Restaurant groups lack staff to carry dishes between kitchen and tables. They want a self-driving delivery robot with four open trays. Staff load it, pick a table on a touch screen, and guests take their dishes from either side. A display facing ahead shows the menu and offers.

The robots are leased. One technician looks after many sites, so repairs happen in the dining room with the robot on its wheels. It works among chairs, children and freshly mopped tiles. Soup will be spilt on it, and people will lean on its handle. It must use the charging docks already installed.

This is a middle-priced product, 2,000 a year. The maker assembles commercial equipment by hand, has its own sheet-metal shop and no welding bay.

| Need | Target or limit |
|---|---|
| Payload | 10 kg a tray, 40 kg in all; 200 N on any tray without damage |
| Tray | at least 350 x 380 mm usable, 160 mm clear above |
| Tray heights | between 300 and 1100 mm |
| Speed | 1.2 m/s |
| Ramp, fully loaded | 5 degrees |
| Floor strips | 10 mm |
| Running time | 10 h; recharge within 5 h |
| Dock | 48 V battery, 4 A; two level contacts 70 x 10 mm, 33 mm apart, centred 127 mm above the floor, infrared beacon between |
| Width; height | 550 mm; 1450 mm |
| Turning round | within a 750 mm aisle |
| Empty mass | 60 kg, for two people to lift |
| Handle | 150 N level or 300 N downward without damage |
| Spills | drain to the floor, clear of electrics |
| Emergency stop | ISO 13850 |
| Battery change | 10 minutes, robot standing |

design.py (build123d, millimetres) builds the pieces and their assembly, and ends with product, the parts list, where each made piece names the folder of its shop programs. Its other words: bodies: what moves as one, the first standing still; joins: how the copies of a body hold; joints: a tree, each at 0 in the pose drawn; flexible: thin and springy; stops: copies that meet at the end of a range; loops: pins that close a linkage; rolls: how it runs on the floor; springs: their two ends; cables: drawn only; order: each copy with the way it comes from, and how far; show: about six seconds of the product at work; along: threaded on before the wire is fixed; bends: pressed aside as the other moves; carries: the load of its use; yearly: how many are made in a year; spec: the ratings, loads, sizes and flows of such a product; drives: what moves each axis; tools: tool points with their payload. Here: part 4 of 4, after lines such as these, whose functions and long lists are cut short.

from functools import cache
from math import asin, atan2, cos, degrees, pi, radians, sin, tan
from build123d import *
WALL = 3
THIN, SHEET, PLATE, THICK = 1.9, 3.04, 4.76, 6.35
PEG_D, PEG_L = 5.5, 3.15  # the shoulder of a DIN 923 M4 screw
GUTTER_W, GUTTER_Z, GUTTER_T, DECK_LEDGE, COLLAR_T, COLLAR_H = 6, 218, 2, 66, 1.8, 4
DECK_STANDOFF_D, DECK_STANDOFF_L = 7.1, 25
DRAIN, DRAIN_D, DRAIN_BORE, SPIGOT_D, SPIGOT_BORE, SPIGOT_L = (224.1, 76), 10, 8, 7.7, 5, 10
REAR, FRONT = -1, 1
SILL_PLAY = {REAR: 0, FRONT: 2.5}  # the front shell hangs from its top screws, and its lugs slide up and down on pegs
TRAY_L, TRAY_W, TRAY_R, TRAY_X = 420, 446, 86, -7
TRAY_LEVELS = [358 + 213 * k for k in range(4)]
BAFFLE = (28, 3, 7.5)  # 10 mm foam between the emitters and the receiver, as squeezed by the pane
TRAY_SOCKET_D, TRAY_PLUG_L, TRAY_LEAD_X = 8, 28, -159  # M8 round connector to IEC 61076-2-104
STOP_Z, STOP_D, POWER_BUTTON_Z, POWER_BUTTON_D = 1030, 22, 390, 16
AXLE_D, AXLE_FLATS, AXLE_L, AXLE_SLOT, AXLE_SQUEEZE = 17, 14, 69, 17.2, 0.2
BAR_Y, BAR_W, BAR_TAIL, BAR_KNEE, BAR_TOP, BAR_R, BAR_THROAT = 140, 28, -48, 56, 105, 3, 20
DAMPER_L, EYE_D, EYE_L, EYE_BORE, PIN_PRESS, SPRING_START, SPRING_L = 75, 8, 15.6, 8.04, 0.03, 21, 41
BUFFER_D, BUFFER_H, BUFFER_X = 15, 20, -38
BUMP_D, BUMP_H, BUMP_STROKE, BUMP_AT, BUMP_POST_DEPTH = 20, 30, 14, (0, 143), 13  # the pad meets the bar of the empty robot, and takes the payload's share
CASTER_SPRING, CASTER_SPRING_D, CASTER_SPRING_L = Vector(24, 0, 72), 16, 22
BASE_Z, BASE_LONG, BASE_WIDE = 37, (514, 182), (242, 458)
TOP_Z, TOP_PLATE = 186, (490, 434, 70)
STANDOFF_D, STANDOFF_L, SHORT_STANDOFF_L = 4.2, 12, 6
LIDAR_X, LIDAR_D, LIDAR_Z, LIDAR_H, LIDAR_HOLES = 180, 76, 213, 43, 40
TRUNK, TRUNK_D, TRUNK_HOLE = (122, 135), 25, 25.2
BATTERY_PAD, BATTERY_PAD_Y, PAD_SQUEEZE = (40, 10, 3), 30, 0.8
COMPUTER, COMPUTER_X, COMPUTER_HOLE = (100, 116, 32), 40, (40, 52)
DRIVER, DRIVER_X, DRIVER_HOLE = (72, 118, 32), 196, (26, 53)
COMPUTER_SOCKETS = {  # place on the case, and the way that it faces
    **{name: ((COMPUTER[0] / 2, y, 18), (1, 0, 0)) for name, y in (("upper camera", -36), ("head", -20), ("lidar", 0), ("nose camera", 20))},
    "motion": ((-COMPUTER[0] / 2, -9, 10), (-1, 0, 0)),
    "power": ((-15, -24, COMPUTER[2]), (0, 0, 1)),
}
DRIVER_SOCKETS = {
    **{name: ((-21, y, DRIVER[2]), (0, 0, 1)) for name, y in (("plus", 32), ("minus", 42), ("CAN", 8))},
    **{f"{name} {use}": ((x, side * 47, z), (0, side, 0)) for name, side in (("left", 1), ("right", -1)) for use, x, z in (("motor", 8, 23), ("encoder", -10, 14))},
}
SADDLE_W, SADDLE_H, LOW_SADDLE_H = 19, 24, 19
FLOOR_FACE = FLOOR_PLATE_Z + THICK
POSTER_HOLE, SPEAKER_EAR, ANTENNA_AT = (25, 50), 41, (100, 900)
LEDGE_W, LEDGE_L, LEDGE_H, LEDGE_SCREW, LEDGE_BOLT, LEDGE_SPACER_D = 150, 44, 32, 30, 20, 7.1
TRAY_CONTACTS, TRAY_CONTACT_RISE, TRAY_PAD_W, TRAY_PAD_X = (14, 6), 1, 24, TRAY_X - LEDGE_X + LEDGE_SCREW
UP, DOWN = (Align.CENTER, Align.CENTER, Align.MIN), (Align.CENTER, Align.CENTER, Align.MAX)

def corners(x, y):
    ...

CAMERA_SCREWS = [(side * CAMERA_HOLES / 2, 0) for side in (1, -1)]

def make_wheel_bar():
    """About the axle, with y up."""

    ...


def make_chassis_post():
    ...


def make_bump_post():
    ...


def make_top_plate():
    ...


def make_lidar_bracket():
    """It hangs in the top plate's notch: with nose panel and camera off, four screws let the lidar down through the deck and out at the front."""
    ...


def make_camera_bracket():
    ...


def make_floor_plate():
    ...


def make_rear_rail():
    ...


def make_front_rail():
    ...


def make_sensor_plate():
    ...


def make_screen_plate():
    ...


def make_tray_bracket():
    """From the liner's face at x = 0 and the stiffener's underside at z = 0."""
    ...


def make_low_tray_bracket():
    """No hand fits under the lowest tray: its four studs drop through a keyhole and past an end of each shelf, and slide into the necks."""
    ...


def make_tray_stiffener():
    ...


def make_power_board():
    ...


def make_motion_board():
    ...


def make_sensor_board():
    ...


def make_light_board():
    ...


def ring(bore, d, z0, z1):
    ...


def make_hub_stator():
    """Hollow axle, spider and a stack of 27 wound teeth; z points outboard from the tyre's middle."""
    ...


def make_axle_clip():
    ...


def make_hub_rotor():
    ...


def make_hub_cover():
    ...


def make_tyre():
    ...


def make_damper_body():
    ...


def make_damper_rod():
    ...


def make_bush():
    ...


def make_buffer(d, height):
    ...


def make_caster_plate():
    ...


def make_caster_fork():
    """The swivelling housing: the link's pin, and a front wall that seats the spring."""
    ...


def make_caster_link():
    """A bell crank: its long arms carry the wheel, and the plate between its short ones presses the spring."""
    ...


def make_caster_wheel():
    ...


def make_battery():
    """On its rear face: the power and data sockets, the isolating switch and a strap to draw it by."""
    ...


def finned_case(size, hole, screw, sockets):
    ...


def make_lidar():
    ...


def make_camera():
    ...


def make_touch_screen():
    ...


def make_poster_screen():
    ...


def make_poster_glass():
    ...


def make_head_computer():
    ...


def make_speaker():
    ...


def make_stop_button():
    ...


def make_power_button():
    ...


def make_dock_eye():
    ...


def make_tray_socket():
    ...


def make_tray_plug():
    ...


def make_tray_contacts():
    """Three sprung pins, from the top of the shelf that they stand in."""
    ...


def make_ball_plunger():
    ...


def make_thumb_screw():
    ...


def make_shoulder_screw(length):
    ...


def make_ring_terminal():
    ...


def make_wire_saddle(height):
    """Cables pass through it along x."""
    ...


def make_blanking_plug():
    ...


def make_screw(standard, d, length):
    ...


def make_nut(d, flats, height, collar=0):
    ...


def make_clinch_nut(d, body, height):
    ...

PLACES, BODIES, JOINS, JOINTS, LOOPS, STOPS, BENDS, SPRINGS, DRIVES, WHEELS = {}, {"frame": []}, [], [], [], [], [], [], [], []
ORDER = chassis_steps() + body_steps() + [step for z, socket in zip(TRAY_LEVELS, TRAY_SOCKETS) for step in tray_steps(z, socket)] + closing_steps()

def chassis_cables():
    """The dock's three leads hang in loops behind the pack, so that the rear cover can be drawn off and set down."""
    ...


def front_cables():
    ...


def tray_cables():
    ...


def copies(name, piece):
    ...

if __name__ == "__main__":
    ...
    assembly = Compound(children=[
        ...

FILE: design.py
        *copies("Wheel bar", make_wheel_bar()),  # Wheel bar
        *copies("Chassis post", make_chassis_post()),  # Chassis post
        *copies("Bump post", make_bump_post()),  # Bump post
        *copies("Tray stiffener", make_tray_stiffener()),  # Tray stiffener
        *copies("Rear rail", make_rear_rail()),  # Rear rail
        *copies("Front rail", make_front_rail()),  # Front rail
        *copies("Top plate", make_top_plate()),  # Top plate
        *copies("Lidar bracket", make_lidar_bracket()),  # Lidar bracket
        *copies("Camera bracket", make_camera_bracket()),  # Camera bracket
        *copies("Sensor plate", make_sensor_plate()),  # Sensor plate
        *copies("Screen plate", make_screen_plate()),  # Screen plate
        *copies("Floor plate", make_floor_plate()),  # Floor plate
        *copies("Tray bracket", make_tray_bracket()),  # Tray bracket
        *copies("Low tray bracket", make_low_tray_bracket()),  # Low tray bracket
        *copies("Power board", make_power_board()),  # Power board
        *copies("Motion board", make_motion_board()),  # Motion board
        *copies("Sensor board", make_sensor_board()),  # Sensor board
        *copies("Light board", make_light_board()),  # Light board
        *copies("Hub stator", make_hub_stator()),  # Hub stator
        *copies("Hub encoder", ring(22, 48, 2, 5)),  # Hub encoder
        *copies("Hub rotor", make_hub_rotor()),  # Hub rotor
        *copies("Hub cover", make_hub_cover()),  # Hub cover
        *copies("Hub seal", ring(AXLE_D, 24, -26, -22)),  # Hub seal
        *copies("Hub bearing", ring(AXLE_D, 35, 0, 10)),  # Hub bearing
        *copies("Tyre", make_tyre()),  # Tyre
        *copies("Axle clip", make_axle_clip()),  # Axle clip
        *copies("Damper body", make_damper_body()),  # Damper body
        *copies("Damper rod", make_damper_rod()),  # Damper rod
        *copies("Damper spring", ring(17.6, 24, 0, SPRING_L)),  # Damper spring
        *copies("Damper pin", ring(0, EYE_D, 0, BAR_W)),  # Damper pin
        *copies("Caster plate", make_caster_plate()),  # Caster plate
        *copies("Caster fork", make_caster_fork()),  # Caster fork
        *copies("Caster link", make_caster_link()),  # Caster link
        *copies("Front caster spring", ring(6.5, CASTER_SPRING_D, 0, CASTER_SPRING_L)),  # Front caster spring
        *copies("Rear caster spring", ring(6.5, CASTER_SPRING_D, 0, CASTER_SPRING_L)),  # Rear caster spring
        *copies("Caster wheel", make_caster_wheel()),  # Caster wheel
        *copies("Bush", make_bush()),  # Bush
        *copies("Bump pad", make_buffer(BUMP_D, BUMP_H)),  # Bump pad
        *copies("Droop buffer", make_buffer(BUFFER_D, BUFFER_H)),  # Droop buffer
        *copies("Battery", make_battery()),  # Battery
        *copies("Battery pad", Box(*BATTERY_PAD, align=UP)),  # Battery pad
        *copies("Navigation computer", finned_case(COMPUTER, COMPUTER_HOLE, 3, COMPUTER_SOCKETS)),  # Navigation computer
        *copies("Servo driver", finned_case(DRIVER, DRIVER_HOLE, 4, DRIVER_SOCKETS)),  # Servo driver
        *copies("Lidar", make_lidar()),  # Lidar
        *copies("Depth camera", make_camera()),  # Depth camera
        *copies("Touch screen", make_touch_screen()),  # Touch screen
        *copies("Poster screen", make_poster_screen()),  # Poster screen
        *copies("Poster glass", make_poster_glass()),  # Poster glass
        *copies("Head computer", make_head_computer()),  # Head computer
        *copies("Microphone array", Box(100, 8, 2.5, align=UP)),  # Microphone array
        *copies("Antenna", Box(15, 70, 1, align=UP)),  # Antenna
        *copies("Speaker", make_speaker()),  # Speaker
        *copies("Stop button", make_stop_button()),  # Stop button
        *copies("Stop button nut", make_nut(STOP_D, 26, 5)),  # Stop button nut
        *copies("Power button", make_power_button()),  # Power button
        *copies("Power button nut", make_nut(POWER_BUTTON_D, 19, 3)),  # Power button nut
        *copies("Dock eye", make_dock_eye()),  # Dock eye
        *copies("Tray socket", make_tray_socket()),  # Tray socket
        *copies("Tray socket nut", make_nut(TRAY_SOCKET_D, 11, 2.5)),  # Tray socket nut
        *copies("Tray plug", make_tray_plug()),  # Tray plug
        *copies("Tray contacts", make_tray_contacts()),  # Tray contacts
        *copies("Tray contact pad", Box(TRAY_CONTACTS[0], TRAY_PAD_W, THICK - TRAY_CONTACT_RISE, align=UP)),  # Tray contact pad
        *copies("Ball plunger", make_ball_plunger()),  # Ball plunger
        *copies("Conduit", ring(TRUNK_D - 3, TRUNK_D, TOP_Z - 1.5, FLOOR_FACE + COLLAR_H)),  # Conduit

        *copies("Drain tube", ring(DRAIN_BORE, DRAIN_D, BASE_Z - 4, GUTTER_Z - GUTTER_T)),  # Drain tube
        *copies("Deck standoff", ring(4, DECK_STANDOFF_D, 0, DECK_STANDOFF_L)),  # Deck standoff
        *copies("Bracket spacer", ring(5.2, LEDGE_SPACER_D, 0, -SHEET - WALL)),  # Bracket spacer
        *copies("Ring terminal", make_ring_terminal()),  # Ring terminal
        *copies("Wire saddle", make_wire_saddle(SADDLE_H)),  # Wire saddle
        *copies("Low wire saddle", make_wire_saddle(LOW_SADDLE_H)),  # Low wire saddle
        *copies("Blanking plug", make_blanking_plug()),  # Blanking plug
        *copies("Screw cover", Cylinder(6.5, 0.4, align=UP)),  # Screw cover
        *copies("Light baffle", Box(*BAFFLE, align=UP)),  # Light baffle
        *copies("Clinch nut M3", make_clinch_nut(3, 6.3, 1.5)),  # Clinch nut M3
        *copies("Clinch nut M4", make_clinch_nut(4, 7.9, 2)),  # Clinch nut M4
        *copies("Clinch nut M6", make_clinch_nut(6, 11, 4)),  # Clinch nut M6
        *copies("Standoff M3x12", ring(3, STANDOFF_D, 0, STANDOFF_L)),  # Standoff M3x12
        *copies("Standoff M3x6", ring(3, STANDOFF_D, 0, SHORT_STANDOFF_L)),  # Standoff M3x6
        *copies("Lock nut M4", make_nut(4, 7, 3.2, 1.8)),  # Lock nut M4
        *copies("Lock nut M6", make_nut(6, 10, 5.2, 1.8)),  # Lock nut M6
        *copies("Washer M5", ring(5.3, 10, 0, 1)),  # Washer M5
        *copies("Side screw", make_screw("ISO7380", 4, 10)),  # Side screw
        *copies("Deck screw", make_screw("ISO7380", 4, 20)),  # Deck screw
        *copies("Thumb screw", make_thumb_screw()),  # Thumb screw
        *copies("Shoulder screw", make_shoulder_screw(PEG_L)),  # Shoulder screw
        *copies("Sill peg", make_shoulder_screw(PEG_L + 2 * SILL_PLAY[FRONT])),  # Sill peg
        *copies("Cap screw M6x20", make_screw("ISO4762", 6, 20)),  # Cap screw M6x20
        *copies("Cap screw M6x55", make_screw("ISO4762", 6, 55)),  # Cap screw M6x55
        *copies("Cap screw M6x65", make_screw("ISO4762", 6, 65)),  # Cap screw M6x65
        *copies("Cap screw M8x16", make_screw("ISO4762", 8, 16)),  # Cap screw M8x16
        *copies("Button screw M3x6", make_screw("ISO7380", 3, 6)),  # Button screw M3x6
        *copies("Button screw M3x8", make_screw("ISO7380", 3, 8)),  # Button screw M3x8
        *copies("Button screw M4x6", make_screw("ISO7380", 4, 6)),  # Button screw M4x6
        *copies("Button screw M4x8", make_screw("ISO7380", 4, 8)),  # Button screw M4x8
        *copies("Button screw M4x10", make_screw("ISO7380", 4, 10)),  # Button screw M4x10
        *copies("Button screw M4x12", make_screw("ISO7380", 4, 12)),  # Button screw M4x12
        *copies("Button screw M5x8", make_screw("ISO7380", 5, 8)),  # Button screw M5x8
        *copies("Button screw M5x12", make_screw("ISO7380", 5, 12)),  # Button screw M5x12
        *copies("Button screw M5x20", make_screw("ISO7380", 5, 20)),  # Button screw M5x20
        *copies("Button screw M6x12", make_screw("ISO7380", 6, 12)),  # Button screw M6x12
        *copies("Button screw M6x16", make_screw("ISO7380", 6, 16)),  # Button screw M6x16
        *copies("Tapping screw 2.9x9.5", make_screw("TAPPING", 2.9, 9.5)),  # Tapping screw 2.9x9.5
        *copies("Tapping screw 3.5x13", make_screw("TAPPING", 3.5, 13)),  # Tapping screw 3.5x13
        *copies("Tapping screw 3.5x16", make_screw("TAPPING", 3.5, 16)),  # Tapping screw 3.5x16
    ])

WHITE, SLATE = "#eceef4 plastic", "#343c4a plastic"
HUB_MOTOR = "6.5 inch hub servo motor 48 V 200 W, 6 N m, with two 6003 bearings, lip seal, 1024-line encoder and solid tyre"
DAMPER = "coil-over damper 75 mm, adjustable, set to 3 N s/mm, spring 20 N/mm, free length 48"
SWIVEL_CASTER = "spring-loaded swivel plate castor 75 mm, polyurethane wheel, 50 kg, with an elastomer spring of 70 N/mm (front) or 180 N/mm (rear)"
STOP_BUTTON = "latching emergency stop switch 22 mm, two break contacts, 60 V 3 A"
POWER_BUTTON = "momentary push button 16 mm, 60 V 0.1 A"
TRAY_SOCKET = "keyed M8 panel socket with nut, three poles, IP67"


def unit(name, grams, finish, **more):
    return {"bought": name, "grams": grams, "finish": finish, **more}


def thread(male, d, pitch, spot, z0, z1):
    return {"male": male, "d": d, "pitch": pitch, "from": [*spot, z0], "to": [*spot, z1]}


product = {
    "name": "Four-tray restaurant delivery robot",
    "yearly": 2000,
    "pieces": {
        "Rear skirt": {"folder": "rear_skirt", "material": "ABS", "finish": SLATE},
        "Front skirt": {"folder": "front_skirt", "material": "ABS", "finish": SLATE},
        "Nose panel": {"folder": "nose_panel", "material": "ABS", "finish": SLATE},
        "Rear deck": {"folder": "rear_deck", "material": "ABS", "finish": SLATE},
        "Front deck": {"folder": "front_deck", "material": "ABS", "finish": SLATE},
        "Deck lid": {"folder": "deck_lid", "material": "ABS", "finish": SLATE},
        "Rear liner": {"folder": "rear_liner", "material": "ABS", "finish": SLATE},
        "Front liner": {"folder": "front_liner", "material": "ABS", "finish": SLATE},
        "Floor liner": {"folder": "floor_liner", "material": "ABS", "finish": SLATE},
        "Neck liner": {"folder": "neck_liner", "material": "ABS", "finish": SLATE},
        "Handle pad": {"folder": "handle_pad", "material": "ABS", "finish": SLATE},
        "Head back": {"folder": "head_back", "material": "ABS", "finish": SLATE},
        "Tray": {"folder": "tray", "material": "ABS", "finish": SLATE},
        "Undercover": {"folder": "undercover", "material": "ABS", "finish": SLATE},
        "Rear cover": {"folder": "rear_cover", "material": "ABS", "finish": WHITE},
        "Front cover": {"folder": "front_cover", "material": "ABS", "finish": WHITE},
        "Rear shell": {"folder": "rear_shell", "material": "ABS", "finish": WHITE},
        "Front shell": {"folder": "front_shell", "material": "ABS", "finish": WHITE},
        "Neck shell": {"folder": "neck_shell", "material": "ABS", "finish": WHITE},
        "Bezel": {"folder": "bezel", "material": "ABS", "finish": WHITE},
        "Rear band": {"folder": "rear_band", "material": "acrylic", "finish": "#151617 plastic", "flexible": True},  # the 1 mm strip is sprung open to go into its recess
        "Left band": {"folder": "left_band", "material": "acrylic", "finish": "#151617 plastic"},
        "Right band": {"folder": "right_band", "material": "acrylic", "finish": "#151617 plastic"},
        "Camera pane": {"folder": "camera_pane", "material": "PC", "finish": "clear"},
        "Camera gasket": {"folder": "camera_gasket", "material": "foam", "finish": "black rubber"},
        "Sensor pane": {"folder": "sensor_pane", "material": "PC", "finish": "clear"},
        "Diffuser": {"folder": "diffuser", "material": "PC", "finish": "#19e6ea plastic"},
        "Contact": {"folder": "contact", "material": "brass C360", "finish": "nickel"},
        "Contact carrier": {"folder": "contact_carrier", "material": "ABS", "finish": "black plastic"},
        "Base plate": {"folder": "base_plate", "material": "mild steel S235", "finish": "black paint"},
        "Caster bracket": {"folder": "caster_bracket", "material": "structural steel S355", "finish": "black paint"},
        "Suspension bracket": {"folder": "suspension_bracket", "material": "structural steel S355", "finish": "black paint"},
        "Head bracket": {"folder": "head_bracket", "material": "structural steel S355", "finish": "black paint"},
        "Axle cap": {"folder": "axle_cap", "material": "structural steel S355", "finish": "zinc steel"},
        "Gusset": {"folder": "gusset", "material": "mild steel S235", "finish": "zinc steel"},
        "Mirrored gusset": {"folder": "mirrored_gusset", "material": "mild steel S235", "finish": "zinc steel"},
        "Battery bay": {"folder": "battery_bay", "material": "mild steel S235", "finish": "zinc steel"},
        "Battery stop": {"folder": "battery_stop", "material": "mild steel S235", "finish": "zinc steel"},
        "Pivot sleeve": {"folder": "pivot_sleeve", "material": "free-cutting steel 11SMnPb30", "finish": "zinc steel"},
        "Damper stud": {"folder": "damper_stud", "material": "free-cutting steel 11SMnPb30", "finish": "zinc steel"},
        "Slot post": {"folder": "slot_post", "material": "free-cutting steel 11SMnPb30", "finish": "black paint"},
        "Fixed bar": {"folder": "fixed_bar", "material": "aluminium 6061-T6", "finish": "aluminium"},
        "Wheel bar": {"folder": "wheel_bar", "material": "aluminium 6061-T6", "finish": "aluminium"},
        "Chassis post": {"folder": "chassis_post", "material": "aluminium 6061-T6", "finish": "aluminium"},
        "Bump post": {"folder": "bump_post", "material": "aluminium 6061-T6", "finish": "aluminium"},
        "Tray stiffener": {"folder": "tray_stiffener", "material": "aluminium 6061-T6", "finish": "aluminium"},
        "Rear rail": {"folder": "rear_rail", "material": "aluminium 6063-T6", "finish": "aluminium"},
        "Front rail": {"folder": "front_rail", "material": "aluminium 6063-T6", "finish": "aluminium"},
        "Top plate": {"folder": "top_plate", "material": "aluminium 5052-H32", "finish": "aluminium"},
        "Lidar bracket": {"folder": "lidar_bracket", "material": "aluminium 5052-H32", "finish": "aluminium"},
        "Camera bracket": {"folder": "camera_bracket", "material": "aluminium 5052-H32", "finish": "aluminium"},
        "Sensor plate": {"folder": "sensor_plate", "material": "aluminium 5052-H32", "finish": "aluminium"},
        "Screen plate": {"folder": "screen_plate", "material": "aluminium 5052-H32", "finish": "aluminium"},
        "Floor plate": {"folder": "floor_plate", "material": "aluminium 6061-T6", "finish": "black paint"},
        "Tray bracket": {"folder": "tray_bracket", "material": "aluminium 5052-H32", "finish": "#343c4a paint"},
        "Low tray bracket": {"folder": "low_tray_bracket", "material": "aluminium 5052-H32", "finish": "#343c4a paint"},
        "Power board": {"folder": "power_board", "material": "FR4", "finish": "green plastic"},
        "Motion board": {"folder": "motion_board", "material": "FR4", "finish": "green plastic"},
        "Sensor board": {"folder": "sensor_board", "material": "FR4", "finish": "green plastic"},
        "Light board": {"folder": "light_board", "material": "FR4", "finish": "green plastic"},
        "Hub stator": unit(HUB_MOTOR, 1350, "steel"),
        "Hub encoder": unit(HUB_MOTOR, 20, "green plastic"),
        "Hub rotor": unit(HUB_MOTOR, 1000, "aluminium"),
        "Hub cover": unit(HUB_MOTOR, 130, "aluminium"),
        "Hub seal": unit(HUB_MOTOR, 3, "black rubber"),
        "Hub bearing": unit(HUB_MOTOR, 40, "steel"),
        "Tyre": unit(HUB_MOTOR, 320, "black rubber", material="rubber"),
        "Axle clip": {"bought": "DIN6799 12"},
        "Damper body": unit(DAMPER, 30, "aluminium"),
        "Damper rod": unit(DAMPER, 25, "steel"),
        "Damper spring": unit(DAMPER, 37, "red paint"),
        "Damper pin": {"bought": "ISO2338 8x28"},
        "Caster plate": unit(SWIVEL_CASTER, 120, "zinc steel"),
        "Caster fork": unit(SWIVEL_CASTER, 130, "black paint"),
        "Caster link": unit(SWIVEL_CASTER, 70, "black paint"),
        "Front caster spring": unit(SWIVEL_CASTER, 5, "yellow rubber", material="TPU"),  # 25 long when free
        "Rear caster spring": unit(SWIVEL_CASTER, 5, "red rubber", material="TPU"),  # 22.6 long when free
        "Caster wheel": unit(SWIVEL_CASTER, 100, "black rubber"),
        "Bush": unit("flanged polymer plain bearing 12 x 14 x 12, bore E10 when pressed in", 1, "grey plastic", material="acetal"),
        "Bump pad": unit("cellular polyurethane spring buffer 20 x 30, 24 N/mm, with M4 x 10 stud", 10, "yellow rubber", material="foam", threads=[thread(True, 4, 0.7, (0, 0), 0, -10)]),
        "Droop buffer": unit("rubber buffer 15 x 20 with M4 x 10 stud", 7, "black rubber", threads=[thread(True, 4, 0.7, (0, 0), 0, -10)]),
        "Battery": unit("lithium-ion battery pack 48 V 15.6 Ah with protection board (BMS), thermistor, CAN port, isolating switch and pull strap", 4500, "blue plastic"),
        "Battery pad": unit("self-adhesive EPDM foam tape 10 x 3", 1, "black rubber", material="foam"),
        "Navigation computer": unit("fanless navigation computer 12 V 15 W", 420, "dark grey paint"),
        "Servo driver": unit("two-channel hub servo driver 48 V, 15 A a channel, CAN", 300, "black paint"),
        "Lidar": unit("360 degree laser scanner (lidar) 5 V 2 W", 190, "black plastic", threads=[thread(False, 3, 0.5, spot, 0, 6) for spot in corners(LIDAR_HOLES / 2, LIDAR_HOLES / 2)]),
        "Depth camera": unit("USB depth camera 5 V 2 W", 50, "dark grey paint", threads=[thread(False, 3, 0.5, spot, 0, 6) for spot in CAMERA_SCREWS]),
        "Touch screen": unit("10.1 inch touch display with cover glass, 5 V 3 W", 400, "black plastic"),
        "Poster screen": unit("15.6 inch open-frame display 12 V 10 W", 1100, "black plastic", threads=[thread(False, 4, 0.7, spot, 0, 8) for spot in corners(*POSTER_HOLE)]),
        "Poster glass": unit("toughened cover glass 209 x 359 x 2", 375, "clear", material="glass"),
        "Head computer": unit("Android single-board computer with Wi-Fi, 4G and heat sink, 12 V 5 W", 80, "green plastic"),
        "Microphone array": unit("four-microphone array 5 V 0.3 W", 6, "green plastic"),
        "Antenna": unit("self-adhesive Wi-Fi and 4G antenna", 3, "black plastic"),
        "Speaker": unit("boxed loudspeaker 8 ohm 3 W", 55, "black plastic"),
        "Stop button": unit(STOP_BUTTON, 45, "red plastic", threads=[thread(True, STOP_D, 1, (0, 0), 0, -14)]),
        "Stop button nut": unit(STOP_BUTTON, 3, "black plastic", threads=[thread(False, STOP_D, 1, (0, 0), 0, 5)]),
        "Power button": unit(POWER_BUTTON, 14, WHITE, threads=[thread(True, POWER_BUTTON_D, 1, (0, 0), 0, -12)]),
        "Power button nut": unit(POWER_BUTTON, 3, "steel", threads=[thread(False, POWER_BUTTON_D, 1, (0, 0), 0, 3)]),
        "Dock eye": unit("infrared docking receiver 5 V 0.1 W", 6, "black plastic"),
        "Tray socket": unit(TRAY_SOCKET, 5, "nickel", threads=[thread(True, TRAY_SOCKET_D, 1, (0, 0), *span) for span in ((0, -10), (3, 11))]),
        "Tray socket nut": unit(TRAY_SOCKET, 1, "nickel", threads=[thread(False, TRAY_SOCKET_D, 1, (0, 0), 0, 2.5)]),
        "Tray plug": unit("keyed M8 cable plug, three poles, IP67", 5, "black plastic", threads=[thread(False, TRAY_SOCKET_D, 1, (0, 0), 5, 11)]),
        "Tray contacts": unit("sealed three-pole pogo pin connector 1 A, pins 2 mm proud when free", 2, "black plastic"),
        "Tray contact pad": unit("sealed three-pole wiping pad for pogo pins, gold plated", 3, "black plastic"),
        "Ball plunger": unit("stainless ball plunger M5 x 12, ball 3 mm, stroke 0.9 mm, 8 to 14 N, with locking patch", 1, "steel", threads=[thread(True, 5, 0.8, (0, 0), -0.1, -12.1)]),
        "Conduit": unit("PVC cable conduit 25 mm, cut to length", 13, "black plastic", material="PVC"),
        "Drain tube": unit("PVC tube 10 x 1, cut to length", 7, "black plastic", material="PVC"),
        "Deck standoff": {"bought": "STANDOFF M4x25"},
        "Bracket spacer": unit("self-clinching unthreaded standoff 5.2 x 6", 1, "zinc steel"),
        "Ring terminal": unit("right-angle crimp ring terminal M4", 1, "nickel", material="copper"),
        "Wire saddle": unit("self-adhesive wire saddle 24 mm", 1.5, "white plastic", material="PA6"),
        "Low wire saddle": unit("self-adhesive wire saddle 19 mm", 1.3, "white plastic", material="PA6"),
        "Blanking plug": unit("snap-in blanking plug 9.5 mm", 0.3, "black plastic", material="LDPE"),
        "Screw cover": unit("self-adhesive screw cover 13 mm", 0.1, WHITE, material="PVC"),
        "Light baffle": unit("self-adhesive black foam strip 3 x 10, cut to length", 0.1, "black rubber", material="foam"),
        "Clinch nut M3": {"bought": "CLINCH M3"},
        "Clinch nut M4": {"bought": "CLINCH M4"},
        "Clinch nut M6": {"bought": "CLINCH M6"},
        "Standoff M3x12": {"bought": "STANDOFF M3x12"},
        "Standoff M3x6": {"bought": "STANDOFF M3x6"},
        "Lock nut M4": {"bought": "ISO10511 M4"},
        "Lock nut M6": {"bought": "ISO7040 M6"},
        "Washer M5": {"bought": "ISO7089 M5"},
        "Side screw": {"bought": "ISO7380 M4x10", "finish": "blackened steel"},
        "Deck screw": {"bought": "ISO7380 M4x20", "finish": "zinc steel"},
        "Thumb screw": unit("knurled thumb screw DIN 464 M4 x 8", 8, "blackened steel", threads=[thread(True, 4, 0.7, (0, 0), 0, -8)]),
        "Shoulder screw": unit("shoulder screw DIN 923 M4, shoulder 5.5 x 3", 2, "zinc steel", threads=[thread(True, 4, 0.7, (0, 0), 0, -6)]),
        "Sill peg": unit("shoulder screw DIN 923 M4, shoulder 5.5 x 8", 3, "zinc steel", threads=[thread(True, 4, 0.7, (0, 0), 0, -6)]),
        "Cap screw M6x20": {"bought": "ISO4762 M6x20"},
        "Cap screw M6x55": {"bought": "ISO4762 M6x55"},
        "Cap screw M6x65": {"bought": "ISO4762 M6x65"},
        "Cap screw M8x16": {"bought": "ISO4762 M8x16"},
        "Button screw M3x6": {"bought": "ISO7380 M3x6"},
        "Button screw M3x8": {"bought": "ISO7380 M3x8"},
        "Button screw M4x6": {"bought": "ISO7380 M4x6"},
        "Button screw M4x8": {"bought": "ISO7380 M4x8"},
        "Button screw M4x10": {"bought": "ISO7380 M4x10"},
        "Button screw M4x12": {"bought": "ISO7380 M4x12"},
        "Button screw M5x8": {"bought": "ISO7380 M5x8"},
        "Button screw M5x12": {"bought": "ISO7380 M5x12"},
        "Button screw M5x20": {"bought": "ISO7380 M5x20"},
        "Button screw M6x12": {"bought": "ISO7380 M6x12"},
        "Button screw M6x16": {"bought": "ISO7380 M6x16"},
        "Tapping screw 2.9x9.5": {"bought": "TAPPING 2.9x9.5"},
        "Tapping screw 3.5x13": {"bought": "TAPPING 3.5x13"},
        "Tapping screw 3.5x16": {"bought": "TAPPING 3.5x16"},
    },
    "bodies": BODIES,
    "joins": JOINS,
    "joints": JOINTS,
    "loops": LOOPS,
    "stops": STOPS,
    "bends": BENDS,
    "springs": SPRINGS,
    "drives": DRIVES,
    "rolls": {"along": [1, 0, 0], "wheels": WHEELS},
    "tools": [{"on": f"Tray-{k}", "at": [TRAY_X, 0, z], "payload_kg": 10} for k, z in enumerate(TRAY_LEVELS, 1)],
    "carries": [{"on": [f"Tray-{k}"], "newtons": 200} for k in range(1, 5)],
    # Rails, all made on the power board:
    #   48 V  battery, behind its protection board, its isolating switch and the 30 A fuse F1
    #   48 V  charge, 4 A, from the rear contacts through F2, switch Q9, D1 and D4; its voltage and current go to the motion board
    #   48 V  motor rail, 21 A at the motors' peak: through two switches in series, Q3 to Q6 and Q12 to Q15, to the servo driver (red and black 4 mm wires)
    #   12 V  converter U1, 5 A: head and poster screen (F4, 3 A); navigation computer (F5, 3 A); tray lights (F6, 0.75 A)
    #    5 V  converter U2, 2 A: stop logic; motion board (which makes its own 3.3 V), tray sensors and dock eye (F7, 0.5 A)
    # Hub motors and their encoders: one channel each of the servo driver, by a 5 mm and a 3.5 mm cable out of the hollow axle.
    #   The motors brake electrically, at 0.8 m/s2 at most; with the rail off, Q19 lays braking resistors across the driver.
    #   If the pack refuses the braking current, chopper Q20 burns it from 56.8 V. There is no brake coil and no fan.
    # Servo driver and the pack's protection board: CAN from the motion board's J3 and J7. Navigation computer: serial line from its J2.
    # Stop button: both contacts, by the yellow four-core lead, to the power board's J4. The motion board reads each and brakes at once;
    #   one cuts Q3 to Q6 and the precharge after 1.8 s, the other Q12 to Q15 after 2.3 s, and both stay off until the stop is acknowledged on the screen.
    # Power button: pair to the power board's J5; the motion board holds the converters on until both computers have shut down.
    # Dock eye: the motion board's J5.
    # Lidar and both depth cameras: USB, with its 5 V, from the navigation computer.
    # Head computer: red 12 V lead from J6 and blue network lead; it feeds both screens, microphones, speakers and antennas.
    # Tray sensors: a bus from the motion board's J4, from board to board; each ranges its tray by time of flight,
    #   and switches the tray's two light boards, blue or red, through the tray's socket or, on the lowest tray, its pogo pins.
    "cables": chassis_cables() + front_cables() + tray_cables(),
    "order": ORDER,
    "show": [
        {"move": {"roll": 700}, "seconds": 2.4},
        {"light": True, "seconds": 1},
        {"move": {"roll": 580, **{joint["name"]: 180 for joint in JOINTS if joint["name"].endswith("swivel")}}, "seconds": 1},
        {"move": {"roll": 0}, "seconds": 1.6},
    ],
    "spec": {"size": [580, 490, 1290], "grams": 46400, "volts": 48, "run_hours": 10},
}
